**Background**

Factories with coated concrete floors need them swept, washed and dried every shift, and can't find people for the work. We want a driverless floor scrubber-sweeper that works among people and trucks and charges itself. We expect to sell 200 a year.

We fold, weld, machine and coat metal, and assemble. Regional suppliers cover castings, extrusions, moulded, formed and printed plastics, rubber, wood, springs and electronics.

**Goals**

- Scrub a path of at least 500 mm, sweep at least 800 mm, and leave the floor dry enough to walk on.
- Carry 80 kg of water and dirt, with at least 60 L of clean water.
- Clean level floor for 3 hours on one charge, and recharge within 8 hours.
- Travel at 1 m/s or more, and climb 5 degree ramps while cleaning.
- Keep scrubbing and drying over dips of 15 mm.
- Let an operator empty the dirt and change worn scrubbing tools without tools.
- Let one person push a dead machine clear on the level.

**Constraints**

- Pass through 1.1 m openings and under 1.2 m conveyors. Length up to 1.5 m, empty mass up to 250 kg.
- Stop within 0.8 m from full speed, fully loaded, also down a ramp. Functions that protect people reach performance level d of ISO 13849-1.
- Existing docks charge 24 V batteries at 35 A. They meet two flat contacts on the front of the machine, each 85 x 18 mm, centred 221 and 254 mm above the floor.
- Everything near the floor meets water, detergent and grit.
- Works cost up to €15,000. Tooling for the whole machine up to €90,000.

## Design

**What a shift asks of the machine**

I take 210 kg empty, an estimate, plus the 80 kg payload: 290 kg. On a 5 degree ramp the slope pulls with 290 × 9.81 × sin 5° = 248 N. Rolling resistance at 2% adds 57 N, so the wheels must give 305 N before any cleaning drag. I lay out the floating tools for 6 degrees, to keep a margin.

With every tool at its rating the machine draws 76 A. Three hours then take 230 Ah, or 5.9 kWh. Lead-acid at about 35 Wh/kg would weigh 170 kg and break the mass limit. A lithium iron phosphate pack weighs 39 kg. At 35 A it charges in 6.6 h.

**Tools between the wheels, water above them**

Two driven wheels stand near the rear and a swivel castor under the nose. A driven, steered nose wheel would save one motor, but it adds a steering drive. A 250 mm wheel would also rise through the floor plate, 170 mm up, into the battery's place. With two driven wheels the battery stands low in the nose. The scrub deck hangs midway between the wheel contacts and the squeegee trails behind.

The tanks lie side by side on a platform, each 290 mm wide. Their shoulders are 800 mm above the floor, which leaves height for a lidar that sees over the roof. The lidar stands on two masts welded to the frame. Roof and hood lift off over it, so its aim isn't disturbed.

**Brushes that sweep as they scrub**

Two disc brushes would cover 500 mm, but they don't lift chips, so a separate sweeping roller would be needed. Two opposed rollers, 110 mm across and 600 mm long, scrub and throw the dirt into a tray behind them. Two side brooms, tilted 5 degrees and 914 mm across their tips, widen the sweep.

If the deck's 28 kg (an estimate) rests equally on both rollers, friction of 0.35 asks for 137 N × 0.35 × 0.055 m = 2.6 Nm each. A 370 W motor at 1,800 rpm gives 2 Nm. Through a 2:1 ribbed belt I rate it at 3.6 Nm at the roller. The deck is folded and welded from stainless steel because it lives in detergent.

**Following dips and ramps**

Four parallel 200 mm links keep the deck level. A rigid actuator would hold it off a dip, so the rod has a slotted eye, and the deck floats 16 mm up and 33 mm down. Of the 33 mm, 13 are for bend and wear of the bristles and 20 for dips. At a 6 degree crest the floor rises 310 × tan 3° = 16 mm between the wheels.

From its lowest position the deck moves 2.85 times as far as the actuator. Lifting the deck with a full tray, about 30 kg, therefore takes about 840 N of its 1,000 N. That load bends the 12 mm pin between lugs 145 mm apart to 180 MPa, so the pin is hardened stainless bar of 800 MPa.

**Drying behind the wheels**

The rear squeegee blade is 867 mm wide, 133 mm beyond the rollers on each side. It trails on a king pin and swings 12 degrees each way, which is all the wheels leave it. Slack in its lifting rope lets it sink 48 mm: 6 lay the blades over, and a 6 degree crest takes 340 × tan 6° = 36. Two knobs hold the beam in open slots, so it pulls free if an end hooks something.

**Pulling and stopping**

Each wheel has a 400 W servo and a 30:1 planetary gearbox, which I rate at 25 Nm at the wheel. The pair gives 2 × 25 / 0.125 = 400 N. At 92 rpm the machine runs at 1.2 m/s.

If the pair carries 200 kg, each wheel bears 980 N, or about 1.1 kN beside a full clean tank. This acts 55.5 mm outside the outer bearing. The 25 mm C45 axle sees 40 MPa. Doubled for the bearing's press fit and again for bumps, that is 160 MPa, below the roughly 250 MPa that C45 bears in rotating bending. That bearing takes 2.6 kN against a dynamic rating of about 14 kN.

The spring brakes give 2 × 1.3 × 30 / 0.125 = 624 N. Stopping takes 0.16 m of response and 0.34 m of braking on the level, and 0.71 m in all down 5 degrees. The scanner's protective field reaches 0.9 m. A hand lever frees both brakes for pushing, and a safety switch keeps the drives off meanwhile. A lever that stayed over would leave the machine without brakes, so this one springs back and they close when the hand lets go.

**A frame of flat plates**

A tube frame would need added plates to bolt the wheel drives and broom arms to. Two 5 mm steel rails take both on laser-cut holes, and tie the 6 mm floor plate to the 5 mm platform. The two gearmotors end 12 mm from the centre line, which sets the rails' spacing. Cross ribs above and below the axles take the wheels' bending moment as a pair of forces. The frame is welded, then powder coated.

**Tanks and skin with cheaper tooling**

At 0.15 bar of vacuum each flank of the recovery tank bears about 15 kPa × 0.67 × 0.41 m = 4.1 kN. Its 6 mm HDPE wall therefore has grooves and two moulded-through cones that tie the flanks. Its sag and creep under vacuum are still to be worked out. Rotational moulding makes both tanks with cheaper tools than blow moulding.

By my estimate an injection mould for the hood alone would use up the tooling sum. Hood, roof, nose and tail are vacuum formed from 3 mm ABS and routed, so their walls taper to leave the mould. Only the front camera panel and side camera pod, both small, are injection moulded.

**Power, cables and hoses**

A closed bulkhead keeps battery and electrics away from the wet bay. The motor drives hang in that bay, close to their motors, so they and their plugs are sealed. Cables between the tanks are tied down before the tanks go in. The blower's damp air leaves through a hose near the floor. An ideal diode keeps the charging contacts dead away from the dock.

I buy the motors, gearboxes, castor, actuators, brushes, pump, blower and sensors. At 200 a year none repays its own development.

**Building and daily care**

The welded frame takes lidar, castor, blower and drives first, then squeegee, wheels and the bench-built deck. The first looms, then tanks, electrics, battery, bumper, brooms and the other looms follow, and covers close it. The nose comes off alone for work on the battery.

To change a roller, the operator pulls off a magnetic skirt door, undoes two thumb screws and draws the roller out sideways. The dirt tray slides out on the left. The debris basket lifts out under the roof lid.

**Check against the brief**

Three changes that I ask for below, to the speed, to the grip of the brake release and to the protection of people behind the machine, aren't yet in the model that follows. All three hold up its release.

- Scrubbing width: met, 600 mm. Sweeping width: met at 2 × (322 + 90) = 824 mm, once the tilted brooms are set down 3 mm. Dryness: to be tested.
- Clean water: met, about 68 L. Payload of 80 kg: included in the traction, braking and axle loads; the platform under it is to be tested.
- Three hours: 230 / 76 = 3.0 h, using the whole charge; to be tested. Aged to 80%, the battery lasts 2.4 h at that draw; how to bring it down to 61 A by then has to be worked out. Recharge: 6.6 h with the electronics off. Awake, they take up to 6 A of the 35 A and stretch it to about 8 h; to be tested, and if it runs over, they must sleep on the dock.
- Speed: met, 1.2 m/s on the level with the tools off. Ramp: at rated torque 95 N remain, just short of the squeegee's drag of about 100 N, so the servos must draw on their peak torque; to be tested. The 405 N also need friction of 0.21 to 0.28 with 200 to 150 kg on the pair; if the wet floor gives less, the tyres or the weight on them must change.
- Dips: met, 20 mm for the deck with worn brushes, and more for the squeegee.
- Stopping: missed on a wet ramp, and with little weight on the pair on a wet level floor too. The stop takes 0.71 m down a ramp, if the tyres grip. With 150 to 200 kg on the pair they need friction of 0.32 to 0.42; to be tested wet. Wet coated concrete can give less. At 0.2, even 200 kg on the pair hold back only 392 N, 144 N more than the slope pulls, and the stop takes 1.6 m. On the level, 150 kg on the pair give 294 N and a stop of 0.87 m. So while the tools run, or a tilt sensor of performance level d reports a ramp, the safety relay and the servo drive's safe speed monitor must hold the machine to a speed from which the measured grip stops it within 0.8 m. That costs cleaned area per hour. Still to be worked out are the wet grip, the speed that it allows, the tilt sensor's place and wiring, and a signal for that speed, for which the servo drive's safety plug has no free pin.
- Performance level d: the scanner, relay and release switch are rated for it; the whole chain is to be assessed. Missed behind the machine, where only unrated sensors look: how people there are protected when it backs has to be worked out.
- Size: met, 914 mm wide and 1,056 mm high. It is 1,230 mm long, and about 1,290 with the squeegee swung.
- Mass: met on the estimate of 210 kg. It may come out nearer 225 kg, which is still within the limit but stretches the ramp stop to 0.76 m; to be weighed.
- Dock contacts: met. Emptying the dirt and changing rollers without tools: met; squeegee blades need a key. Pushing by hand: missed for one person, who can't hold the release lever while pushing; the force is to be tested.
- Water, detergent and grit near the floor: to be tested.
- Cost: not costed; works cost and tooling are to be priced against €15,000 and €90,000 before release. Formed covers, rotationally moulded tanks, flat plates and bought drives serve it.

Weak spots remain. The recovery tank reports full at about 50 L, so the robot may have to drain before its clean water runs out. The dirt tray holds only 1.6 L. If either cuts a three-hour run short, it must grow. The side brooms don't follow dips and are reset by hand as they wear. The release lever must be held, yet it hangs in the tail's notch, about 0.3 m above the floor. Its grip has to be within reach of whoever pushes; where that grip sits, and how its cables pass the tail cover and the drain hose, has to be worked out.

design.py (build123d, millimetres) builds the pieces and their assembly, and ends with product, the parts list, where each made piece names the folder of its shop programs. Its other words: bodies: what moves as one, the first standing still; joins: how the copies of a body hold; joints: a tree, each at 0 in the pose drawn; stops: copies that meet at the end of a range; loops: pins that close a linkage; couples: gears, screws, belts and cables; rolls: how it runs on the floor; springs: their two ends; cables: drawn only; order: each copy with the way it comes from, and how far; show: about six seconds of the product at work; along: threaded on before the wire is fixed; carries: the load of its use; yearly: how many are made in a year; spec: the ratings, loads, sizes and flows of such a product; drives: what moves each axis; tools: tool points with their payload; harnesses: wires and cables with their ends, holds and runs, cut to length. Part 1 of 6:

FILE: design.py
"""Driverless floor scrubber-sweeper. The nose points to -y; the robot's left side is +x."""
import math
from functools import cache
from itertools import accumulate

from build123d import *


ADD, CUT, KEEP = Mode.ADD, Mode.SUBTRACT, Mode.INTERSECT
SIDES = (1, -1)
HANDS, ROWS, TIERS = ("left", "right"), ("front", "rear"), ("lower", "upper")
LEFT, RIGHT, BACK, FRONT, UP, DOWN = (1, 0, 0), (-1, 0, 0), (0, 1, 0), (0, -1, 0), (0, 0, 1), (0, 0, -1)
PITCH = {3: 0.5, 4: 0.7, 5: 0.8, 6: 1, 8: 1.25, 10: 1.5, 22: 1}
CLEAR = {3: 3.4, 4: 4.5, 5: 5.5, 6: 6.6, 8: 9, 10: 11, 22: 22.3}
BREAK = 0.5  # chamfer on turned edges
DRAFT = 0.6  # of moulded walls
SNUG = 0.97  # free bore of a rubber sleeve, as a share of what it grips
BOND, BEAD, ROOT_GAP = 0.15, 0.4, 0.2  # room for a glue line, a bead of sealant and a weld's root

# Body plan and covers
HALF, LENGTH = 385, 1110
NOSE_R, CORNER_R, TAIL_R = 900, 250, 150
WALL, SEAM = 3, 3
SEAL_LAP, SEAL_SQUEEZE = 11, 0.7  # of the seals in the seams round the electrics bay
HEM_Z, SPLIT_Z, RAKE = 166, 511, 1.5
NOSE_END, TAIL_START = 228, 1010
SILL_Z, SKIRT_Z, DOOR_Z, DOOR_END, NOTCH_Y, ARCH_R = 224, 100, 308, 578, 285, 135
TAIL_NOTCH = (250, 350)  # half width and top
CREASE_Y, CREASE_FOOT, CREASE_SLANT, CREASE_SINK, CREASE_YAW, CREASE_LEAN, CREASE_Z = 590, 635, 26.5, 2, 4.5, 6, 527
RECESS, RECESS_Z, RECESS_DRAFT = (222, 86, 36), 385, 12
STRIP_Z, STRIP_H, STRIP_TURN, STRIP_SCREW_TURN, LED_TURN, SLOT = 468, 20, 58, 56, 54, (670, 12)
LAMP, LAMP_Z = (54, 14), 488
CONTACT, CONTACT_Z, CONTACT_SCREW_X, CONTACT_THREAD = (85, 18, 12), (254, 221), 25, 8
CONTACT_WINDOW = (89, 55)
INSULATOR, INSULATOR_Y = (110, 20, 96), 8
SONAR_Z, SONAR_TURNS, SONAR_PITCH, SONAR_HOLE = 410, (10, 72), 22, 16
PINHOLE_Z, DOCK_EYE_Z, NOSE_SCREW_Z = 314, 184, 335
TAIL_SONAR_Z, TAIL_SONAR_TURN = 424, 12
STEP_EYE_AT, STEP_EYE_D, STEP_EYE_TILT, STEP_EYE_SPLAY = (52, 18), 14, 42, 25  # in the roof of the recess; they meet the floor 740 ahead of the castor
BUMPER_Z, BUMPER_H, BUMPER_INSET, BUMPER_T, BUMPER_TURN, BUMPER_STAYS = 94, 40, 12, 4, 84, (10, 72)
EDGE_SCREW_TURNS = (-79, 0, 79)

# Hood and roof, above the colour split: height, half width, front, rear, front and rear corner radius
HOOD_ROWS = [(-30, 387, -6, 1112, 248, 147), (0, 385, 0, 1110, 250, 150), (70, 381, 16, 1105, 255, 158),
             (140, 374, 36, 1097, 260, 168), (200, 364, 58, 1086, 264, 178), (250, 349, 85, 1072, 262, 184),
             (295, 325, 122, 1052, 250, 182), (328, 297, 162, 1030, 230, 170), (352, 268, 205, 1006, 205, 150),
             (364, 249, 234, 990, 188, 135)]
ROOF_ROWS = [(340, 271, 197, 920, 207, 146), (352, 262, 211, 915, 200, 140), (365, 248, 235, 909, 187, 130),
             (379, 226, 280, 901, 165, 116), (393, 195, 362, 889, 130, 98), (406, 156, 480, 873, 92, 76),
             (411, 136, 545, 864, 74, 64)]
DECK_H, CROWN_H, LID_W, LID_END = 352, 406, 521, 610
HATCH, HATCH_Y = (484, 230, 40), 484
HAND_HOLE, HAND_HOLE_X = (130, 230, 30), 155  # under the cowl, for the hood's plugs
GRIP, GRIP_Y = (84, 44, 18), 378
HINGE_X, HINGE_HOLES, LID_OPEN = 118, (24, 18), 110
BACKING_X, BACKING_T = 146, 3  # plates under the hinges, in the crowns of lid and cowl
TURRET_Y, TURRET_D, TURRET_H, POST_PCD, POST_PASS, POST_THREAD = 755, (162, 124), 62, 76, 130, 13
TURRET_BLEND = (9, 35, 20)  # it flares into the roof: rise, slope, radius
LIDAR_D, LIDAR_FOOT, TURRET_HOLE = 93, 10, 97  # roof and hood lift off over the lidar, which stays on its mast
FACET, FACET_LEAN = (1101, 85), 12  # flat for the touchscreen
SCREEN, SCREEN_HOLES, SCREEN_UP = (256, 166, 28), (200, 100), 92
TEARDROP = [(58, 54, 68), (105, 125, 76), (45, 243, 22)]
WINDOW, WINDOW_V = (52, 14, 3.5), (221, 175)
PANE, CAMERA, CRADLE_W, CRADLE_T, LENS_PITCH = (60, 24, 2), (48, 18, 20), 66, 4, 14
CAMERA_AIM = {"upper": (36, 7), "lower": (16.5, 2)}  # pitch and rise against its pane: they look 5 and 30 degrees down
BLISTER, BLISTER_FACE, OVAL, OVAL_AT, OVAL_LEAN = (96, 46), -70, (100, 56), (21, 104), 16
OVAL_VENTS = ((80, 0), (5, 15))  # width, and height over the middle of the oval
PANEL_WALL, PANEL_GAP, PANEL_LAP = 2.8, 1.5, 12
POD_ROWS = [(262, 690, 905, 706, 877, 44), (330, 722, 890, 722, 866, 38), (372, 760, 876, 742, 855, 30), (393, 796, 862, 768, 840, 20)]
POD_EYE, POD_TURN, POD_WALL, POD_LAND = (376, 802, 804), 58, 2, (740, 812, 715, 780)
STOP_AT, KEY_AT, RESET_AT, AERIAL_AT = (150, 955), (-105, 960), (-160, 945), (238, 882)

# Chassis
RAIL_X, RAIL_T = 240, 5
RAIL_OUT = RAIL_X + RAIL_T
FLOOR_Z, FLOOR_T, PLATFORM_Z, PLATFORM_T = 170, 6, 383, 5
FLOOR_TOP, PLATFORM_TOP = FLOOR_Z + FLOOR_T, PLATFORM_Z + PLATFORM_T
BULKHEAD_Y, BULKHEAD_T = 315, 6
MAST, MAST_Y, HEAD_T = 40, (815, 965), 5
HANGER_Y, CATCH_Y, MAGNET_Z, STAY_Y, STAY_Z = (388, 555), (310, 530), (425, 485), 660, 550
CROSS_Z, CROSS_T = 213, 6
AXLE_TIES = ((805, 118), (912, 100), (800, 240))  # y and top; as a couple they take the wheels' moment off the rails
STOP_BLOCK = (12, 60, 10)
RAIL_WINDOW, RAIL_WINDOW_AT = (150, 100, 25), (215, 295)
MAGNET_T, SKIRT_MAGNET_Z, STAY_T = 5, (163, 205), 6

# Traction
WHEEL_Y, WHEEL_D, WHEEL_W, WHEEL_AT, RIM_D = 860, 250, 68, 75, 224
GEAR_RATIO, GEAR_PCD, SERVO_PCD, GEAR_END = 30, 100, 90, -105
HOUSING = ([(116, 0, 12), (70, 12, 70)], [(51.98, 0, 60), (43, 60, 62), (47, 62, 70)])  # outside and bore: d, from, to
AXLE_PLAY = 0.5  # between the gearbox's spigot and the inboard bearing, so that the flange screws never clamp through the balls
AXLE = [(19.98, -32, 4), (25.01, 4, 20 + AXLE_PLAY), (31, 20 + AXLE_PLAY, 45), (25.01, 45, 60), (24.98, 60, 116)]
AXLE_KEYS = [(6, 6, 25, -16, 6.5), (8, 7, 32, 97, 8.5)]  # DIN 6885: width, height, length, place, floor of the seat
SEAL_SLEEVE = ([(32, 60, 77)], [(25.05, 60, 77)])
CASTER_Y, CASTER_D, CASTER_TRAIL, CASTER_HOLES = 200, 125, 40, (105, 80)
CASTER_PAD = 10
CASTER_Z = FLOOR_Z - CASTER_PAD
RELEASE_AT, RELEASE_DROP, RELEASE_SWING = (-105, 1060), 33, 65  # brake release lever, in the tail's notch
RELEASE_SWITCH, RELEASE_SWITCH_AT, BRACKET_T = (40, 26, 20), (-27, -105), 3  # it faces the lever's tip across 2, and loses it within 20 degrees

# Side brooms
BROOM_X, BROOM_Y, BROOM_D, BROOM_TILT, BROOM_SHELF, BROOM_PCD, BROOM_SETTING = 322, 285, 270, 5, 100, 54, 15
BROOM_HUB, ARM_BOLT_Y, ARM_BOLT_Z = 112, 40, 197  # the hard hub stays inside the body's outline

# Scrub deck
ROLLER_Y, ROLLER_D, ROLLER_L = (490, 610), 110, 600
CHEEK_X, CHEEK_Z, CHEEK_TOP, CHEEK_T, SHROUD_TOP, MOTOR_Z, MOTOR_PCD = 303, 20, 142, 5, 122, 182, 75  # no steel lies under CHEEK_Z: 7 off the floor with worn-out brushes
CHEEK_OUT = CHEEK_X + CHEEK_T
BROOM_ROOM = (280, 436, 66)  # the deck's lower front corners are cut away outside, ahead of and under this point
CARTRIDGE, CARTRIDGE_PCD = ([(37.8, -6, 0), (64, 0, 5), (40, 5, 21)], [(31.98, -6, 18), (27, 18, 21)]), 52
DRIVE_STUB = [(22, -35, -6.5), (20, -6.5, 0), (15.01, 0, 18), (14.98, 18, 50)]  # its dog bottoms in the brush, and so keeps the core off the cartridge
IDLER_STUB = [(22, -38, -6.5), (20, -6.5, 0), (15.01, 0, 23)]
DOG, DOG_L, DOG_LEAD, SET_AT, FLAT_L, ROLLER_GATE = 17, 25.5, 7, 45, 8, ROLLER_D + 2
SIDE_W = 116  # of belt guard, idler door and the skirt on each
ROLLER_PULLEY = ([(20, 18, 22), (60, 22, 40), (30, 40, 50)], [(15, 18, 50)])
MOTOR_PULLEY = ([(30, 22, 50)], [(14, 22, 50)])
BELT_AT, RIB_PITCH, RIBS, RIB_DEPTH, RIB_TIP, RIB_ANGLE = 31, 2.34, 7, 2, 0.4, 40  # ISO 9982 profile PJ
BELT_SLACK_OFF, BELT_TAKE_UP = 7, 5  # a motor slides down to let its belt on, and up to tension it
GUARD_GAP, GUARD_T, BLADE_T, BAND_T = 53, 2, 3, 2
BELT_CASE = (80, CHEEK_Z, 221, 1.5)  # width, bottom, top, wall
TRAY_Y, TRAY_W, TRAY_Z, TRAY_LIP, TRAY_TOP, TRAY_T = 696, 48, 26, 86, 92, 1.5  # behind the skirt door; it passes 4 ahead of the tyre at any height of the deck
TRAY_PLAY, RUNNER, SHROUD_T, TRAY_SKI = 1, 16, 2, (22, 30, 9)  # the ski on its far end: length, slope, taper a side
RUNNER_OUT = TRAY_W / 2 + TRAY_PLAY + SHROUD_T
SPRAY_Y, SPRAY_L, SPRAY_D, COLLET_D, JETS = 448, 550, 12, 11.9, range(-245, 246, 70)
LINK_L, LINK_T, LUG_X, LUG_T, PIN_D, PIN_HOLE = 200, 6, 70, 5, 12, 12.2
LUG_OUT, PIN_L, CLIP_X, BUSH_D, EYE = LUG_X + LUG_T, 175, 82.8, 14, 9
DECK_PIVOT_Y, DECK_PIVOT_Z, DECK_DROP, DECK_LIFT = 350, (235, 325), 65, 80
RAM_OVERRUN, RAM_SLOT, RAM_CASE = 12, 18, 178  # the rod runs on in its slotted eye: the deck floats from 16 up to 33 down, 13 for bend and wear of the bristles and 20 for dips

# Squeegee
SWING_Y, SWING, SWING_TOP, STOP_ARM, SPRING_X = 944, 12, 205, 56, 110
WIPER_PIVOT_Z, WIPER_DROP, WIPER_LIFT = (127, 177), 35, 60
REAR_ARC, FRONT_ARC = (480, 712, 37), (223, 924, 27.2)  # ribs: centre, inner radius, half angle; they close up at the ends
REAR_SCREWS, FRONT_SCREWS = (-34, -20, -7, 7, 20, 34), (-25, -15, -5, 5, 15, 25)
BEAM_Z, BEAM_T, RIB_T, RIB_H, BLADE_SCREW_Z, PORT_Y, PORT_D, PORT_L = 62, 6, 5, 30, 46, 1172, 40, 40
BLADE_SETTING = 6
BEAM_KNOB_AT, BREAKAWAY = (48, 1178), 12  # the knobs sit this deep in slots that open to the rear
BEAM_TOP = BEAM_Z + BEAM_T
DEFLECTOR_AT, SUPPORT_AT = (418, 1015), (280, 1190)
GUIDE_ROLLER = ([(60, 8.2, 30.2)], [(12.2, 8.2, 30.2)])
ROLLER_BUSH = ([(18, 0, 8), (12, 8, 30.5)], [(8.5, 0, 30.5)])
KING_PIN = [(16, -11, 0), (19.9, 0, 46.4)]
STOP_PIN, STOP_NECK = [(12, -6, 20), (8, 20, 38)], (6, 28, 34)
KING_BOSS = ([(36, 2, 44)], [(23, 2, 44)])
HOIST_AT, HOIST_EYE, HOIST_ROD, ROPE_SLACK = (0, 1050), 290, 70, 40  # the slack lets the tool sink 48: 6 to lay the blades over, 36 at the crest of a 6 degree ramp

# Tanks, water and air
TANK, TANK_AT, TANK_R, TANK_END_R, BILGE_R, TANK_WALL = (290, 670, 412), (171, 330), 40, 36, 70, 6
NECK, NECK_AT, NECK_H, NECK_RIM = (164, 200, 52), (152, 475), 50, 16
GASKET_T, TANK_LID_H = 4, 20
SPILL_TRAY, SPILL_DEPTH, SPILL_LIFT, SPILL_D, SPILL_Y = (496, 240, 40), 58, 6, 22, 777
STRAP_Y, STRAP_SINK, STRAP_W, STRAP_T, STRAP_FOOT = (292, 447), 6, 30, 1.5, 335
RIB_W, RIB_SINK, RIB_R, END_RIB_Z = 40, 12, 10, (135, 260)  # grooves that stiffen flanks and ends
TIE_Y, TIE_Z, TIE_D = (205, 525), 230, (70, 40)  # moulded-through cones that hold the recovery tank's flanks apart against the vacuum
TANK_PAD, BATTERY_PAD = (12, 8), (5, 3.5)  # foam under the straps, free and squeezed
STRAP_H = TANK[2] - STRAP_SINK + TANK_PAD[1]
PIPE_D, SEAL_HOLE, INLET_Z, INLET_TURN = 40, 48, 342, 15
BLOWER_AT, DRAIN_AT, OUTLET_AT, FLOAT_AT = (128, 708), (211, 915), (-171, 915), (225, 700)
FULL_Z, EMPTY_Z = 695, 425  # levels at which the float switches trip
INTAKE_Z, INTAKE_ARM, INTAKE_TURN, CAGE, BALL_D, BALL_SEAT = 747, 100, 10, (56, 74), 42, 32
PIPE_REACH, PIPE_OUT, PIPE_DROP, DRAIN_DROP, DRAIN_TAIL = 438, 52, 312, 75, (65, 230)
NOZZLE_D, NOZZLE_L, NOZZLE_AT, NOZZLE_OFF = 47, 110, (180, 60), 31
CLAMP, CLAMP_PITCH = (71, 30, 29), 52  # DIN 3015-1, group 5
CUFF_GRIP, CUFF_OUT = 25, 15
EXHAUST, EXHAUST_D, EXHAUST_GRIP = (46, -100), 36, 18  # the blower's outlet: depth and reach, diameter, and the length that a hose grips
EXHAUST_SHIFT, EXHAUST_END, SILENCER = (72, -54), 112, (54, 32)  # its hose turns back, so far aside and down, and ends behind the deck
PUMP_AT, SOLENOID_AT, WATER_Z = (-305, 915), (-345, 718), 340

# Battery and electrics
BATTERY, BATTERY_Y, BATTERY_STRAP_X, BATTERY_STRAP_T = (450, 190, 250), 180, 104, 2.5  # eight 230 Ah cells of 54 x 174 x 207 in a row, the BMS above them
POLE_Y, POLES, BMS_X = -50, {"plus": (8, 45, BACK), "minus": (8, -170, RIGHT), "charge": (6, -5, BACK)}, -55  # no live lead crosses a strap
PANEL_T, PANEL_X, PANEL_TOP, SHELF_Z, FOOT_T, BLOWER_LUG = 6, 328, 765, 724, 5.5, 7.5
SHELF_Y, TERMINAL_FUSE_H, LUG_THICK = 135, 16, 1.5
MOUNT_H = 5
NOSE_PLUG = (322, 275, 480)  # where the nose's loom parts, just inside the left door
SCANNER_Y, SCANNER_BODY, SCANNER_PLUG_X, CLIFF_AT = 57, (80, 56, 10), 11, (266, 140)
SKID_W, SKID_Y, SKID_Z, SKID_NECK = 96, (17.3, 93, 125), 70, 56  # the scanner's guard: front, back and end of its foot; the neck stands in the blind sector
BOARD, BOARD_HOLES, BOARD_LIFT = (240, 130), [(x, y) for x in (-114, 0, 114) for y in (-59, 59)], 10


# ---------------------------------------------------------------- features

def sin(a):
    return math.sin(math.radians(a))


def cos(a):
    return math.cos(math.radians(a))


def tan(a):
    return math.tan(math.radians(a))


def asin(v):
    return math.degrees(math.asin(v))


def seat(x, y, z, way=UP, across=None):
    """A place whose z axis points along way."""
    return Plane((x, y, z), x_dir=across or (UP if abs(way[0]) > 0.99 else LEFT), z_dir=way).location


def spot(place, x=0, y=0, z=0):
    return [round(v, 3) for v in (place * Pos(x, y, z)).position]


def heading(place):
    return [round(v, 6) for v in place.z_axis.direction]


def circle_of(pcd, count, z=0, way=UP, start=45):
    return [seat(pcd / 2 * cos(a), pcd / 2 * sin(a), z, way) for a in (start + 360 * k / count for k in range(count))]


def grid_of(w, h, z=0, way=UP):
    return [seat(x, y, z, way) for x in sorted({-w / 2, w / 2}) for y in sorted({-h / 2, h / 2})]


def on(places, seats):
    """Each of the seats on each of the places."""
    return [p * s for p in (places if isinstance(places, list) else [places]) for s in seats]


def outline(points):
    """A face from corners (x, y) or (x, y, radius)."""
    corners, edges = [], []
    for k, p in enumerate(points):
        here = Vector(*p[:2])
        a, b = ((Vector(*q[:2]) - here).normalized() for q in (points[k - 1], points[(k + 1) % len(points)]))
        r, half = p[2] if len(p) > 2 else 0, a.get_angle(b) / 2
        corners.append((here + a * (r / tan(half)), here + (a + b).normalized() * (r / sin(half) - r), here + b * (r / tan(half))) if r else (here, None, here))
    for (start, middle, end), following in zip(corners, corners[1:] + corners[:1]):
        if middle is not None:
            edges.append(Edge.make_three_point_arc(start, middle, end))
        if (following[0] - end).length > 1e-6:
            edges.append(Edge.make_line(end, following[0]))
    return Face(Wire(edges))


def both(points):
    """The corners of the +x half, and their mirror image."""
    return [*points, *((-p[0], *p[1:]) for p in reversed(points))]


def oblong(x0, x1, y0, y1, r=0):
    return outline([(x0, y0, r), (x1, y0, r), (x1, y1, r), (x0, y1, r)])


def centred(w, h, r=0, at=(0, 0)):
    return oblong(at[0] - w / 2, at[0] + w / 2, at[1] - h / 2, at[1] + h / 2, r)


def grown(size, by):
    """Width, height and corner radius, so much larger all round."""
    return size[0] + 2 * by, size[1] + 2 * by, size[2] + by


def disc(d, at=(0, 0)):
    return Face(Wire.make_circle(d / 2, Plane((*at, 0))))


def upright_slot(d, bolt, travel):
    """A slot in (y, z) that reaches so far above a bolt."""
    return centred(d, d + travel, d / 2, (bolt.position.Y, bolt.position.Z + travel / 2))


def prism(face, start, end, axis="z"):
    """A sketch in (x, y), (y, z) or (x, z), extruded along the remaining axis."""
    plane, way = {"z": (Plane.XY, UP), "x": (Plane.YZ, LEFT), "y": (Plane.XZ, BACK)}[axis]
    return Solid.extrude(face.moved(Location(Vector(way) * start) * plane.location), Vector(way) * (end - start))


def pad(face, start, end, axis="z", mode=ADD, at=Location()):
    add(prism(face, start, end, axis).moved(at), mode=mode)


def drill(seats, d, depth, above=0):
    add([Solid.make_cylinder(d / 2, depth + above).moved(s * Pos(0, 0, -depth)) for s in seats], mode=CUT)


def tap_blind(seats, size, depth):
    """A blind thread, with its core hole two pitches deeper."""
    drill(seats, size, depth)
    drill(seats, round(size - PITCH[size], 1), depth + 2 * PITCH[size])


def spun(points, mode=ADD, at=Location()):
    """Corners (radius, z) revolved about z."""
    add(Solid.revolve(outline(points).moved(Plane.XZ.location), 360, Axis.Z).moved(at), mode=mode)


def contour(steps, way=1):
    """Corners (radius, z) of a stepped shaft, or of a bore with way -1, with its edges broken."""
    points = []
    for k, (d, z0, z1) in enumerate(steps):
        free = [not 0 <= j < len(steps) or way * (d - steps[j][0]) > 3 * BREAK for j in (k - 1, k + 1)]
        points += [(d / 2 - way * BREAK, z0), (d / 2, z0 + BREAK)] if free[0] else [(d / 2, z0)]
        points += [(d / 2, z1 - BREAK), (d / 2 - way * BREAK, z1)] if free[1] else [(d / 2, z1)]
    return points


def turned(outside, bore=None):
    spun(contour(outside) + (contour(bore, -1)[::-1] if bore else [(0, outside[-1][2]), (0, outside[0][1])]))


def stack(*steps, at=(0, 0), axis="z", mode=ADD):
    """Plain cylinders (d, from, to) in line."""
    for d, start, end in steps:
        pad(disc(d, at), start, end, axis, mode)


def folded(path, t, radius):
    """Section of a bent sheet that lies left of the path; a corner may name its own inside radius."""
    near, far = [], []
    for k, p in enumerate(path):
        ways = [(Vector(*b[:2]) - Vector(*a[:2])).normalized() for a, b in zip(path[max(k - 1, 0):k + 1], path[max(k, 1):k + 2])]
        normals = [Vector(-w.Y, w.X) for w in (ways[0], ways[-1])]
        q = Vector(*p[:2]) + (normals[0] + normals[1]) * (t / (1 + normals[0].dot(normals[1])))
        r = p[2] if len(p) > 2 else radius
        radii = (0, 0) if k in (0, len(path) - 1) else (r + t, r) if ways[0].cross(ways[1]).Z > 0 else (r, r + t)
        near.append((*p[:2], radii[0]))
        far.append((q.X, q.Y, radii[1]))
    return outline(near + far[::-1])


def mound(w, h, r, depth, taper, edge, wall=0):
    """A drafted boss under z = 0 with a rounded edge; with wall, the room inside it."""
    grow = [-wall * (1 - sin(taper)) / cos(taper), depth * tan(taper) - wall / cos(taper)]
    solid = Solid.make_loft([centred(w + 2 * g, h + 2 * g, r + g).outer_wire().moved(Pos(0, 0, z)) for g, z in zip(grow, (-wall, -depth))], True)
    return solid.fillet(edge - wall, solid.faces().sort_by(Axis.Z)[-1].edges())


def behind(place, wall=0, size=3000):
    """All that lies more than wall behind a plane."""
    return Solid.make_box(size, size, size).moved(place * Pos(-size / 2, -size / 2, -size - wall))


# ---------------------------------------------------------------- the skin

NOSE_TURN = asin((HALF - CORNER_R) / (NOSE_R - CORNER_R))
CORNER_Y = NOSE_R - (NOSE_R - CORNER_R) * cos(NOSE_TURN)
HOOD = Location((0, 0, SPLIT_Z), (RAKE, 0, 0))
FACE = seat(0, 0, 0, (0, -cos(FACET_LEAN), -sin(FACET_LEAN)))  # the teardrop panel's frame, in the hood's
SCREEN_SEAT = seat(0, *FACET, (0, cos(FACET_LEAN), sin(FACET_LEAN)), RIGHT) * Pos(0, SCREEN_UP)
POD_SEAT = Pos(POD_EYE) * Rot(0, 0, POD_TURN) * Rot(90, 0, 0)


def nose(turn, z, inset=0):
    """The place on the nose where its wall has turned so far from straight ahead: z outward, y up."""
    x, y, r = (0, NOSE_R, NOSE_R) if abs(turn) <= NOSE_TURN else (math.copysign(HALF - CORNER_R, turn), CORNER_Y, CORNER_R)
    return Pos(x, y, z) * Rot(0, 0, turn) * Pos(0, inset - r) * Rot(90, 0, 0)


def flank(side, y, z, inset=0):
    return seat(side * (HALF - inset), y, z, (side, 0, 0), (0, side, 0))


def plan(inset=0):
    """The outline of the base from above."""
    point = lambda turn: nose(turn, 0, inset).position
    arcs = [Edge.make_three_point_arc(point(a), point((a + b) / 2), point(b)) for a, b in ((-90, -NOSE_TURN), (-NOSE_TURN, NOSE_TURN), (NOSE_TURN, 90))]
    tail = outline(both([(HALF - inset, CORNER_Y), (HALF - inset, LENGTH - inset, TAIL_R - inset)])).edges().sort_by(Axis.Y)[1:]
    return Face(Wire(arcs + list(tail)))


def round_nose(section, turn):
    """A section (outward, z) carried round the nose to that turn on both sides."""
    for a, b in ((-turn, -NOSE_TURN), (-NOSE_TURN, NOSE_TURN), (NOSE_TURN, turn)):
        centre = nose((a + b) / 2, 0, NOSE_R if a == -b else CORNER_R).position
        add(Solid.revolve(section.moved(nose(a, 0) * Rot(0, -90, 0)), b - a, Axis(centre, UP)))


def ring(z, half, front, rear, corner, tail):
    """Points round one row of the hood or roof."""
    turn = asin((half - corner) / (NOSE_R - corner))
    y = front + NOSE_R - (NOSE_R - corner) * cos(turn)
    side = [(NOSE_R * sin(turn * k / 3), front + NOSE_R * (1 - cos(turn * k / 3))) for k in range(3)]
    side += [(half - corner + corner * sin(a), y - corner * cos(a)) for a in (turn + (90 - turn) * k / 6 for k in range(6))]
    side += [(half, y + (rear - tail - y) * k / 8) for k in range(8)]
    side += [(half - tail + tail * cos(90 * k / 4), rear - tail + tail * sin(90 * k / 4)) for k in range(4)]
    side += [((half - tail) * (1 - k / 3), rear) for k in range(4)]
    return [Vector(-x, y, z) for x, y in side[:0:-1]] + [Vector(x, y, z) for x, y in side[:-1]]


def lofted(rings, run):
    return Solid.make_loft([Wire([Edge.make_spline(r, periodic=True, parameters=run)]) for r in rings])


@cache
def skin(which, wall=0):
    """The lofted body of the hood or roof; with wall, the smaller loft inside it."""
    rows = [ring(*row) for row in {"hood": HOOD_ROWS, "roof": ROOF_ROWS}[which]]
    run = [0, *accumulate((b - a).length for a, b in zip(rows[0], rows[0][1:] + rows[0][:1]))]
    face, around, up = lofted(rows, run).faces().filter_by(GeomType.BSPLINE)[0], 72, 12
    rings = [[face.position_at(i / around, j / up) - face.normal_at(i / around, j / up) * wall for i in range(around)] for j in range(up + 1)]
    for k, beside in ((0, 1), (-1, -2)):  # level the two end rings
        rings[k] = [p + (q - p) * ((rings[k][around // 4].Z - p.Z) / (q.Z - p.Z)) for p, q in zip(rings[k], rings[beside])]
    return lofted(rings, list(range(around + 1)))


def crease_floor(side, lean=0):
    tip = Pos(side * HALF, 0, CREASE_Z) * Rot(0, -side * lean, 0) * Pos(-side * HALF, 0, -CREASE_Z)
    return tip, tip * flank(side, CREASE_Y, CREASE_Z, CREASE_SINK) * Rot(0, side * CREASE_YAW, 0)


def crease(side, wall=0, lean=0):
    """The V-shaped scoop in each flank, which opens the side camera's view."""
    tip, floor = crease_floor(side, lean)
    front = tip * flank(side, CREASE_Y, CREASE_Z, CREASE_SINK) * Rot(0, side * 25, 0)
    rear = tip * flank(side, CREASE_FOOT, SILL_Z) * Rot(0, 0, -side * CREASE_SLANT) * Rot(0, -side * 20, 0)
    room = prism(oblong(side * (HALF - 100), side * (HALF + 20), CREASE_Y - 80, LENGTH), HEM_Z - 40, SPLIT_Z + CROWN_H)
    return room.cut(behind(floor, wall)).cut(behind(front, wall)).cut(behind(rear, wall))


@cache
def hood_body(wall=0, below=0):
    with BuildPart() as body:
        add(skin("hood", wall))
        pad(centred(1000, 2400), -below, DECK_H - wall, mode=KEEP)
        fillet(body.faces().filter_by(Plane.XY).sort_by(Axis.Z)[-1].edges(), 10 - wall)
        add(behind(SCREEN_SEAT, wall), mode=KEEP)
        add([crease(s, wall, CREASE_LEAN).moved(HOOD.inverse()) for s in SIDES], mode=CUT)
    return body.part


@cache
def roof_body(wall=0, below=0):
    with BuildPart() as body:
        add(skin("roof", wall))
        pad(centred(1000, 2400), DECK_H - below, CROWN_H - wall, mode=KEEP)
        add(mound(GRIP[0] - 12, GRIP[1] - 12, 12, 40, 20, 6, -wall).moved(seat(0, GRIP_Y, 395 - GRIP[2], DOWN)), mode=CUT)
    return body.part


@cache
def base_body(wall=0, more=0):
    """The dark base as one solid, with the recess in its nose and the creases."""
    w, h, depth = RECESS
    with BuildPart() as body:
        pad(plan(wall), HEM_Z - more, SPLIT_Z + LENGTH * tan(RAKE) + more)
        add(mound(w - 16, h - 16, 30, depth + 10, RECESS_DRAFT, 10, -wall).moved(seat(0, depth, RECESS_Z, BACK)), mode=CUT)
        lip = [e for e in body.edges() if abs(e.center().Z - RECESS_Z) < h and abs(e.center().X) < w * 0.7 and e.center().Y < 12]
        fillet(lip, 7 - wall)
        add([crease(s, wall) for s in SIDES], mode=CUT)
    return body.part


def teardrop(grow=0):
    face = outline(both(TEARDROP))
    return Face(face.outer_wire().offset_2d(grow)) if grow else face


def drafted(face, z, way):
    """A tall prism that has this outline at height z and narrows upward (way 1) or downward."""
    return Solid.make_loft([face.outer_wire().offset_2d(-way * dz * tan(DRAFT)).moved(Pos(0, 0, z + dz)) for dz in (-130, 130)], True)


OVAL_SEAT = FACE.inverse() * seat(0, *OVAL_AT, (0, -cos(OVAL_LEAN), sin(OVAL_LEAN)))


@cache
def teardrop_body(wall=0):
    """The teardrop panel as a solid: flush with the hood, with a joggled flange behind it."""
    sunk = lambda inset: skin("hood", inset).moved(FACE.inverse())
    with BuildPart() as body:
        add(sunk(wall))
        add(drafted(teardrop(-PANEL_GAP - wall), -90, 1), mode=KEEP)
        add(sunk(WALL + BOND + wall) & prism(oblong(-125, 125, 30, 265), -230 - wall, 0))
        add(mound(*BLISTER, 21, 60, 7, 10, wall).moved(Pos(0, WINDOW_V[1], BLISTER_FACE)))
        add(mound(*OVAL, 26, 14, 40, 6, wall).moved(OVAL_SEAT))
    return body.part


@cache
def turret_body(wall=0, below=0):
    (foot, top), (rise, angle, r) = (d / 2 for d in TURRET_D), TURRET_BLEND
    section = outline(both([(foot + (rise + 20) / tan(angle), -20), (foot, rise, r), (top, TURRET_H, 6)]))
    section = Face(section.outer_wire().offset_2d(-wall)) if wall else section
    with BuildPart() as body:
        add(Solid.revolve((section & oblong(0, 2 * foot, -below, 2 * TURRET_H)).face().moved(Plane.XZ.location), 360, Axis.Z))
    return body.part


@cache
def tank_body(side, wall=0):
    """The recovery (1) or clean tank: a round-bilged box with a wide neck, and grooves that leave its floor smooth."""
    w, length, h = TANK
    land, x, z = RIB_W / 2 + wall * tan(22.5), w / 2 - RIB_SINK - TANK_R, h - STRAP_SINK - TANK_R
    groove = outline(both([(land, TANK_R - wall, RIB_R + wall), (land + 1.5 * RIB_SINK, TANK_R - wall + 1.5 * RIB_SINK)]))  # its section, about a corner's centre
    with BuildPart() as body:
        pad(outline(both([(w / 2 - wall, wall, BILGE_R - wall), (w / 2 - wall, h - wall, TANK_R - wall)])), wall, length - wall, "y")
        fillet([e for end in body.faces().filter_by(Plane.XZ) for e in end.edges()], TANK_END_R - wall)
        pad(centred(*grown(NECK, -wall), mouth_at(side)), h - 20, h + NECK_H - wall)
        fillet(body.edges().group_by(Axis.Z)[-1], 9 - wall)
        root = centred(*grown(NECK, -wall), mouth_at(side)).moved(Pos(0, 0, h - wall)).outer_wire()
        fillet([e for e in body.edges() if all(root.distance_to(e @ u) < 0.1 for u in (0, 0.5, 1))], 3 + wall)
        for s in SIDES:
            for y in STRAP_Y:
                corner = Pos(s * x, y, z) * Rot(0, 0, -s * 90)
                pad(groove, -z, 0, mode=CUT, at=corner)
                add(Solid.revolve(groove.moved(corner), 90, Axis(corner.position, (0, -s, 0))), mode=CUT)
                pad(groove, 0, s * x, "x", CUT, Pos(0, y, z))
            for rib in END_RIB_Z:
                pad(groove, -w, w, "x", CUT, Pos(0, length / 2 + s * (length / 2 - RIB_SINK - TANK_R), rib) * Rot(-s * 90, 0, 0))
        for y in TIE_Y if side > 0 else ():
            half = [(0, w / 2), (TIE_D[0] / 2 + RIB_R + 2, w / 2 + 1), (TIE_D[0] / 2 + RIB_R + 2, w / 2 - wall), (TIE_D[0] / 2 + 0.9 * wall, w / 2 - wall, RIB_R - wall)]
            spun([*half, (TIE_D[1] / 2 + wall, 0), *((p[0], -p[1], *p[2:]) for p in reversed(half))], CUT, seat(0, y, TIE_Z, LEFT))
    return body.part


def mouth_at(side):
    return side * (NECK_AT[0] - TANK_AT[0]), NECK_AT[1] - TANK_AT[1]


@cache
def tank_lid_body(wall=0, below=0):
    with BuildPart() as body:
        add(mound(*grown(NECK, WALL + 1), TANK_LID_H + below, 4, 6, wall))
        add(mound(24, 120, 11, 24, 10, 6, wall).moved(Pos(0, 0, 16)))  # grip
    return body.part


def spill_tray_body(wall=0, below=0):
    return mound(*SPILL_TRAY, SPILL_DEPTH + below, 6, 7, wall)


# ---------------------------------------------------------------- axes and hole patterns

AXLES = [seat(s * RAIL_OUT, WHEEL_Y, WHEEL_D / 2, (s, 0, 0)) for s in SIDES]
BROOMS = [Location((s * BROOM_X, BROOM_Y, BROOM_D / 2 * sin(BROOM_TILT)), (BROOM_TILT, 0, 90 - 90 * s)) for s in SIDES]
DRIVEN_ENDS = [seat(s * CHEEK_OUT, y, ROLLER_D / 2, (s, 0, 0)) for s, y in zip(SIDES, ROLLER_Y)]
IDLE_ENDS = [seat(-s * (CHEEK_OUT + CHEEK_T), y, ROLLER_D / 2, (-s, 0, 0)) for s, y in zip(SIDES, ROLLER_Y)]
BELT_CENTRES = MOTOR_Z - ROLLER_D / 2
MOTORS = [end * Pos(BELT_CENTRES, 0) for end in DRIVEN_ENDS]
DECK_PIN_Y = DECK_PIVOT_Y + math.sqrt(LINK_L ** 2 - DECK_DROP ** 2)
DECK_PIN_Z = [z - DECK_DROP for z in DECK_PIVOT_Z]
RAM = Vector(0, DECK_PIN_Y - DECK_PIVOT_Y, DECK_PIN_Z[0] - DECK_PIVOT_Z[1])
RAM_SEAT = seat(0, DECK_PIVOT_Y, DECK_PIVOT_Z[1], tuple(RAM.normalized()))
RAM_STROKE = RAM.length - math.hypot(math.sqrt(LINK_L ** 2 - (DECK_LIFT - DECK_DROP) ** 2), RAM.Z + DECK_LIFT)
WIPER_PIN_Y = SWING_Y + math.sqrt(LINK_L ** 2 - WIPER_DROP ** 2)
WIPER_PIN_Z = [z - WIPER_DROP for z in WIPER_PIVOT_Z]
WIPER_TURN = asin(WIPER_DROP / LINK_L) + asin((WIPER_LIFT - WIPER_DROP) / LINK_L)
KING = Pos(0, SWING_Y, SWING_TOP)
SPRING_Y, SPRING_Z = SWING_Y + STOP_ARM, CROSS_Z + 18
DEFLECTORS = [Pos(s * DEFLECTOR_AT[0], DEFLECTOR_AT[1], BEAM_TOP) for s in SIDES]
SUPPORTS = [seat(s * (SUPPORT_AT[0] + BEAM_T), SUPPORT_AT[1], GUIDE_ROLLER[0][0][0] / 2, (s, 0, 0)) for s in SIDES]
TANKS = [Pos(s * TANK_AT[0], TANK_AT[1], PLATFORM_TOP) for s in SIDES]
TANK_TOP = PLATFORM_TOP + TANK[2]
MOUTH, NECK_HOLE = grown(NECK, -NECK_RIM), grown(NECK, 1.7)
MOUTHS = [Pos(s * NECK_AT[0], NECK_AT[1], TANK_TOP + NECK_H) for s in SIDES]
FLOATS = [Pos(s * FLOAT_AT[0], FLOAT_AT[1], TANK_TOP) for s in SIDES]
FLOAT_SOCKET = seat(0, -17, 11, FRONT)
SPILL = seat(0, NECK_AT[1], TANK_TOP + SPILL_LIFT, DOWN)
SPILL_PASS = grown((SPILL_D, SPILL_D, SPILL_D / 2), 2)
INTAKE = Pos(*BLOWER_AT, INTAKE_Z) * Rot(0, 0, -INTAKE_TURN)
BALL = INTAKE * Pos(0, -INTAKE_ARM, BALL_D / 2 + 2 - CAGE[1])
BALL_RISE = CAGE[1] - 2 - (BALL_D + math.sqrt(BALL_D ** 2 - BALL_SEAT ** 2)) / 2
HOSE_CLIP = SCREEN_SEAT * Pos(*NOZZLE_AT)
NOZZLE = HOOD * HOSE_CLIP * seat(0, 10, NOZZLE_OFF, BACK)
INLET = seat(0, TANK[1], INLET_Z, BACK)
SUCTION_PIPE = TANKS[0] * INLET * Rot(0, 0, INLET_TURN)
HEAD = HOOD * Pos(0, 0, DECK_H - WALL)
TURRET = HOOD * Pos(0, TURRET_Y, CROWN_H)
POST_L = CROWN_H + TURRET_H - LIDAR_FOOT - DECK_H + WALL  # the lidar stands on the posts, not on the turret
BACKING_H = CROWN_H - WALL - BACKING_T
COWL_POST_L = BACKING_H - DECK_H
HINGES = [Pos(s * HINGE_X, LID_END, CROWN_H) for s in SIDES]
SONARS = [nose(s * a, SONAR_Z) * Rot(0, 0, up) for a, up in zip(SONAR_TURNS, (0, 90)) for s in SIDES]
SONAR_HEADS = on(SONARS, grid_of(SONAR_PITCH, 0))
TAIL_SONARS = [Pos(s * (HALF - TAIL_R), LENGTH - TAIL_R, TAIL_SONAR_Z) * Rot(0, 0, -s * TAIL_SONAR_TURN) * seat(0, TAIL_R, 0, BACK, UP) for s in SIDES]
TAIL_SONAR_HEADS = on(TAIL_SONARS, grid_of(SONAR_PITCH, 0))
STEP_EYES = [seat(s * STEP_EYE_AT[0], STEP_EYE_AT[1], RECESS_Z + RECESS[1] / 2 - 8 + (RECESS[2] - STEP_EYE_AT[1]) * tan(RECESS_DRAFT), (0, -sin(RECESS_DRAFT), -cos(RECESS_DRAFT)))
             * Rot(0, 0, -s * STEP_EYE_SPLAY) for s in SIDES]
STAYS = [crease_floor(s, CREASE_LEAN)[1] * Pos(s * (STAY_Y - CREASE_Y), STAY_Z - CREASE_Z) for s in SIDES]
STAY_TOPS = [(place * Pos(0, 0, -WALL)).position for place in STAYS]
STAY_FEET = [Pos(p.X, p.Y, PLATFORM_TOP) * Rot(0, 0, 90 - s * (90 - CREASE_YAW)) for s, p in zip(SIDES, STAY_TOPS)]
PANEL_Y = BULKHEAD_Y - PANEL_T


def on_panel(x, z):
    return seat(x, PANEL_Y, z, FRONT)


def hung(x, y):
    """A place under the platform."""
    return Pos(x, y, PLATFORM_Z)


def camera_seat(tier):
    """A camera's face from its pane: as near as its pitch lets it come."""
    pitch, rise = CAMERA_AIM[tier]
    return Pos(0, rise, -PANE[2] - BEAD - CAMERA[1] / 2 * sin(pitch)) * Rot(pitch, 0, 0)


def on_arc(arc, angle, radius, way):
    """A radial screw of a squeegee blade."""
    return Pos(0, arc[0], BLADE_SCREW_Z) * Rot(0, 0, angle) * seat(0, radius, 0, way)


AXLE_BEARINGS = [Pos(0, 0, 5 + AXLE_PLAY), Pos(0, 0, AXLE[3][1])]
GEAR_BOLTS = circle_of(GEAR_PCD, 4, HOUSING[0][0][2])
SERVO_BOLTS = circle_of(SERVO_PCD, 4, GEAR_END - 8, DOWN)
CASTER_BOLTS = grid_of(*CASTER_HOLES, CASTER_Z - 5, DOWN)
BROOM_BOLTS = circle_of(BROOM_PCD, 4, BROOM_SHELF, DOWN)
ARM_BOLTS = [seat(RAIL_OUT + 4 - BROOM_X, s * ARM_BOLT_Y, ARM_BOLT_Z, LEFT) for s in SIDES]  # beside the motor, where a key reaches them
CARTRIDGE_BOLTS = circle_of(CARTRIDGE_PCD, 3, 5, start=0)
IDLER_KNOBS = [seat(CHEEK_TOP - 11 - ROLLER_D / 2, s * 25, 0) for s in SIDES]
IDLER_DOWELS = [seat(52, s * 46, 0) for s in SIDES]
MOTOR_BOLTS = circle_of(MOTOR_PCD, 4)
GUARDS, IDLER_COVERS = ([flank(s, y, 0, HALF - CHEEK_OUT - GUARD_GAP) for s, y in zip(sides, ROLLER_Y)] for sides in (SIDES, SIDES[::-1]))
GUARD_BOLTS = [seat(s * 48, 108, GUARD_T) for s in SIDES]
IDLER_BOLTS = [seat(s * 44, 84, GUARD_T) for s in SIDES]
SKIRT_BOLTS = [seat(s * 26, 58, GUARD_T + BLADE_T + BAND_T) for s in SIDES]
TRAY_KNOB = seat(CHEEK_OUT + 2, TRAY_Y, TRAY_TOP + 12, LEFT)
SPRAY_CLIPS = [Pos(s * 52, SPRAY_Y, SHROUD_TOP) for s in SIDES]
CLIP_BOLT = [seat(0, 16, 3)]
REAR_BOLTS = [on_arc(REAR_ARC, a, REAR_ARC[1] + RIB_T + BLADE_T + BAND_T, BACK) for a in REAR_SCREWS]
FRONT_BOLTS = [on_arc(FRONT_ARC, a, FRONT_ARC[1] - BLADE_T - BAND_T, FRONT) for a in FRONT_SCREWS]
BEAM_KNOBS = [seat(s * BEAM_KNOB_AT[0], BEAM_KNOB_AT[1], BEAM_TOP + LUG_T) for s in SIDES]
HOIST = Pos(*HOIST_AT, PLATFORM_TOP)
HOIST_BOLTS = on(Pos(-16, 0), grid_of(100, 40, 6))
BLOWER_OUTLET = hung(*BLOWER_AT) * seat(0, EXHAUST[1], -EXHAUST[0], FRONT)
TAILPIPE = Pos(BLOWER_AT[0] + EXHAUST_SHIFT[0], AXLE_TIES[2][0] - RAIL_T / 2 - CLAMP[2])
EXHAUST_MOUTH = TAILPIPE * seat(0, 0, EXHAUST_END, DOWN)
PIPE_CLAMPS = [hung(*DRAIN_AT) * seat(0, 75, -DRAIN_DROP, RIGHT), SUCTION_PIPE * Pos(0, PIPE_DROP - 42, PIPE_OUT), TAILPIPE * seat(0, 0, AXLE_TIES[2][1] - 15, FRONT)]
CLAMP_BOLTS = grid_of(CLAMP_PITCH, 0, CLAMP[2])
CUFFS = [SUCTION_PIPE * seat(0, PIPE_DROP, PIPE_OUT, BACK), Pos(0, PORT_Y, BEAM_TOP + PORT_L), hung(*DRAIN_AT) * seat(-DRAIN_TAIL[0], DRAIN_TAIL[1], -DRAIN_DROP, RIGHT)]
HOSE_CLIP_BOLTS = grid_of(72, 0, 3)
OUTLET_BOLTS = grid_of(0, 78, -FOOT_T, DOWN)
RELEASE = hung(*RELEASE_AT)
RELEASE_BOLTS = on(Pos(0, -15), grid_of(38, 50, -FOOT_T, DOWN))
SWITCH_SEAT = seat(RELEASE_SWITCH_AT[0], 0, RELEASE_SWITCH_AT[1], LEFT)
SWITCH_BOLTS = grid_of(24, 0, -BRACKET_T, DOWN)
SWITCH_SOCKET = seat(0, RELEASE_SWITCH[1] / 2 + 3, RELEASE_SWITCH[2] / 2, BACK)
SWITCH_BRACKET_BOLTS = on(Pos(RELEASE_SWITCH_AT[0] - 22, 0), grid_of(0, 16, -BRACKET_T, DOWN))
BRAKE_SOCKETS = [Rot(0, 0, s * 50) * seat(40, 0, GEAR_END - 92, LEFT) for s in SIDES]  # each brake is plugged at the one that faces forward
BRAKE_NIPPLE = seat(62, 0, GEAR_END - 92, LEFT)
BLOWER_BOLTS = circle_of(170, 3, -BLOWER_LUG, DOWN, 60)
PUMP_BOLTS = on(Pos(0, -70), grid_of(70, 50, -FOOT_T, DOWN))
SOLENOID_BOLTS = grid_of(0, 76, -FOOT_T, DOWN)
STRAP_BOLTS = grid_of(2 * STRAP_FOOT, 0, STRAP_T)
TANK_STRAPS = [Pos(0, TANK_AT[1] + y, PLATFORM_TOP) for y in STRAP_Y]
BATTERY_STRAPS = [Pos(s * BATTERY_STRAP_X, BATTERY_Y, FLOOR_TOP) for s in SIDES]
BATTERY_BOLTS = [seat(0, -BATTERY[1] / 2 - 19, BATTERY_STRAP_T), seat(0, PANEL_Y - BATTERY_Y - BATTERY_STRAP_T, BATTERY[2] + 21, FRONT)]
BUMPER_PLACES = [nose(s * a, 0, BUMPER_INSET + BUMPER_T + gap) for a, gap in zip(BUMPER_STAYS, (0.2, 0.7)) for s in SIDES]
BUMPER_BOLTS = [seat(x, FLOOR_Z - STAY_T, -34, FRONT) for x in (-9, 9)]
EDGE_BOLTS = [nose(a, BUMPER_Z + BUMPER_H / 2, 2) for a in EDGE_SCREW_TURNS]  # in the groove between the ribs
STRIP_BOLTS = [nose(s * STRIP_SCREW_TURN, STRIP_Z, -BOND - WALL) for s in SIDES]
NOSE_BLOCKS = [nose(s * a, FLOOR_TOP, WALL + 0.5) for a in (17, 42) for s in SIDES]
NOSE_BOLT = [seat(0, -FLOOR_T, -30, FRONT)]  # from below, so that the nose comes off while the hood stays on
NOSE_TABS = [nose(s * SONAR_TURNS[1], 0, WALL + 0.2) for s in SIDES]
TAB_BOLT = [seat(0, NOSE_SCREW_Z, WALL + 0.2)]
SIDE_BLOCKS = [[flank(s, y, PLATFORM_TOP, WALL) for y in (810, 930)] for s in SIDES]
TAIL_BLOCKS = [seat(s * 200, LENGTH - WALL, PLATFORM_TOP, BACK, RIGHT) for s in SIDES]
BLOCK_BOLT = [seat(0, 20, -30, BACK)]
HANGER_BOLT = [seat(0, 265, WALL)]
HANGERS = [[flank(s, y, 0, WALL) for y in HANGER_Y] for s in SIDES]
HOOD_BOLTS = [seat(s * 50, y, DECK_H) for s in SIDES for y in (932, 980)]  # behind the cowl, where a key reaches them
POST_BOLTS = circle_of(POST_PCD, 3, start=30)
COWL_BOLTS = [seat(s * x, y, DECK_H) for x, y in ((40, 640), (76, 845)) for s in SIDES]
LEAF_BOLTS = on(Pos(0, HINGE_HOLES[1]), grid_of(HINGE_HOLES[0], 0, 3))
SCREEN_BOLTS = grid_of(*SCREEN_HOLES, -WALL, DOWN)
INSULATOR_BOLTS = [seat(s * 45, INSULATOR_Y + INSULATOR[1] / 2 + 2, FLOOR_Z, DOWN) for s in SIDES]
CONTACTS = [seat(0, INSULATOR_Y, z, BACK) for z in CONTACT_Z]
CONTACT_BOLTS = grid_of(2 * CONTACT_SCREW_X, 0, INSULATOR[1])
SCANNER = Pos(0, SCANNER_Y, FLOOR_Z)
SCANNER_BOLTS = grid_of(64, 0, FLOOR_T)
SKID_BOLTS = on(Pos(0, SKID_Y[2] - 10), grid_of(SKID_NECK - 20, 0, FLOOR_Z - BUMPER_T, DOWN))
PANEL_BOLTS = [on_panel(x, z) for x in (-200, 0, 200) for z in (335, 370)]
SHELF_BOLTS = [seat(x, PANEL_Y - 4, PANEL_TOP - 12, FRONT) for x in (-35, 35)]
PANES = [HOOD * seat(0, 84.9, 243.6, (0, -cos(32.5), sin(32.5))), HOOD * FACE * Pos(0, WINDOW_V[1], BLISTER_FACE - PANEL_WALL - BOND)]
CAMERAS = [pane * camera_seat(tier) for pane, tier in zip(PANES, CAMERA_AIM)]
CAMERA_BOLTS = grid_of(34, 0, -CAMERA[2] - CRADLE_T, DOWN)
DECK_HOLES = [Pos(*at, DECK_H) for at in (STOP_AT, KEY_AT, RESET_AT, AERIAL_AT)]

# Bought electrical units: place, width, height, depth. Each has two feet for M4 screws.
UNITS = {
    "Computer": (on_panel(-190, 650), 180, 150, 60),
    "Safety relay": (on_panel(248, 650), 80, 130, 60),
    "Contactor": (on_panel(130, 530), 80, 60, 50),
    "Isolator": (on_panel(255, 472), 60, 120, 50),
    "Main fuse": (on_panel(130, 477), 80, 36, 50),
    "Charge diode": (on_panel(-45, 458), 56, 44, 50),
    "Minus bar": (on_panel(-196, 480), 180, 30, 50),
    "Servo drive": (hung(0, 890) * Rot(180, 0, 0), 150, 110, 45),
    "Brush drive": (hung(-124, 745) * Rot(180, 0, 0), 150, 100, 45),
}
DRIVERS = ("Servo drive", "Brush drive")
SOCKETS = {  # kind, x, y (None: on the upper edge), and for a stud the way that its cable leaves
    "Computer": {"supply": ("Mini-Fit 2x2", 70, -20), "scanner": ("M12 8", 40, -50), "lidar": ("M12 8", 25, None), "aerial": ("SMA", 72, None),
                 "screen": ("USB-C", 0, None), "side": ("USB-A", 50, None), "upper": ("USB-A", 70, 50), "lower": ("USB-A", 70, 25)},
    "Safety relay": {"stop": ("M12 8", 20, 48), "board": ("M12 power 4", -20, 48), "edge": ("M12 4", -20, 16), "field": ("M12 8", 20, 0), "coil": ("M12 4", 20, -48),
                     "drives": ("M12 12", -20, -16), "brakes": ("M12 8", -20, -48)},
    "Contactor": {"in": ("ring M8", 25, -12, 0), "brush": ("ring M8", -25, -14, 180), "servo": ("ring M8", -25, 14, 180), "coil": ("JST XH 4", 0, 0), "taps": ("Mega-Fit 2x2", 25, 18)},
    "Isolator": {"in": ("ring M8", 0, 5, 180), "out": ("ring M8", 0, 46, 180)},
    "Main fuse": {"in": ("ring M8", -25, 0, 180), "out": ("ring M8", 25, 0, 0)},
    "Charge diode": {"in": ("ring M6", -15, 8, 180), "out": ("ring M6", 15, 8, 0)},
    "Minus bar": {"battery": ("ring M8", -75, 0, 180), "dock": ("ring M6", -45, 0, 300), "board": ("ring M5", -15, 0, 90), "board2": ("ring M5", 15, 0, 90),
                  "servo": ("ring M6", 45, 0, 60), "brush": ("ring M8", 75, 0, 20)},
    "Servo drive": {"supply": ("SB50", 0, 30), "left motor": ("Deutsch 3", 55, 30), "right motor": ("Deutsch 3", -55, 30), "bus": ("Superseal 2", 0, -15),
                    "left encoder": ("Deutsch 6", 45, -10), "right encoder": ("Deutsch 6", -45, -10), "safety": ("Deutsch 8", 55, -42)},
    "Brush drive": {"supply": ("SB50", 48, -10), "front roller": ("Deutsch 2", 30, 30), "rear roller": ("Deutsch 2", -5, 30), "blower": ("Deutsch 2", 5, -35),
                    "bus in": ("Superseal 2", -50, 20), "bus out": ("Superseal 2", -50, -30), "safety": ("Superseal 3", -20, -5)},
}  # the drives hang in the wet bay: every plug is sealed, and each drive unplugs from below
PLUG_RATINGS = {**dict.fromkeys(("Deutsch 2", "Deutsch 3"), {"amps": 25, "mm2": 4}), "SB50": {"amps": 75, "mm2": 25}}  # Deutsch DTP, and the sealed Anderson SBSX-75A
SOCKET_H, SOCKET_SIZE = 3, {"Mini-Fit": (13, 13), "Mega-Fit": (14, 14), "M12": (16, 16), "SMA": (9, 9), "USB-C": (13, 8), "USB-A": (17, 10), "JST": (20, 9),
                            "Deutsch": (26, 20), "Superseal": (22, 16), "SB50": (39, 19)}
UNIT_BOLTS = {name: grid_of(w + 14, h - 24 if h > 90 else 0, FOOT_T) for name, (_, w, h, _) in UNITS.items()}


def socket_seat(unit, name):
    """The mouth of a socket, or the face under a ring terminal."""
    (_, _, h, depth), (_, x, y, *_) = UNITS[unit], SOCKETS[unit][name]
    return seat(x, h / 2 + SOCKET_H, depth / 2, BACK) if y is None else seat(x, y, depth + SOCKET_H)


CONTROLLER = on_panel(70, 645) * Pos(0, 0, BOARD_LIFT)
PANEL_PASS, PLATFORM_PASS = (0, 525), (0, 690)
PANEL_WINDOW, PLATFORM_WINDOW = (64, 80, 20), (60, 130, 20)

# ---------------------------------------------------------------- where each copy stands

PLACES = {}


def put(piece, places=Location()):
    """Adds copies of a piece, and gives their names."""
    places, have = places if isinstance(places, list) else [places], PLACES.setdefault(piece, [])
    have += places
    return [f"{piece}-{k + 1}" for k in range(len(have) - len(places), len(have))]


def sunk(seats, depth):
    """Places for nuts on the far side."""
    return on(seats, [seat(0, 0, -depth, DOWN)])


def put_pin(y, z):
    """A cross pin of a parallelogram, then its two clips."""
    return put("Link pin", seat(0, y, z, LEFT)) + put("E-clip 9", [seat(s * CLIP_X, y, z, (s, 0, 0), FRONT) for s in SIDES])


def put_links(y, z, drop):
    """A left and a right link, each followed by its two bushes."""
    places = [Pos(0, y, z) * Rot(-asin(drop / LINK_L), 0, 0) * seat(s * (LUG_OUT + 1.4), 0, 0, (s, 0, 0), BACK) for s in SIDES]
    return [put("Link", p) + put("Link bush", [p, p * Pos(LINK_L, 0)]) for p in places]


for single in ("Floor plate", "Bulkhead", "Platform", "Cross member", "Front mast", "Rear mast", "Deck shroud", "Left cheek", "Right cheek", "Tray", "Tray end",
               "Tray front", "Swing bracket", "Squeegee carrier", "Squeegee beam", "Rear rib", "Front rib", "Rear blade", "Front blade", "Rear band", "Front band",
               "Bumper bar", "Bumper web", "Scanner guard", "Safety edge", "Nose cover", "Tail cover", "Left cover", "Right cover", "Light diffuser", "LED strip", "Contact block",
               "Electrics panel", "Cable shelf", "Camera pod"):
    put(single)
for single in ("Hood", "Hood seal", "Lid", "Lid plate", "Cowl", "Cowl plate"):
    put(single, HOOD)

# Chassis
rails = put("Rail", [Pos(RAIL_X, 0), Pos(-RAIL_OUT, 0)])
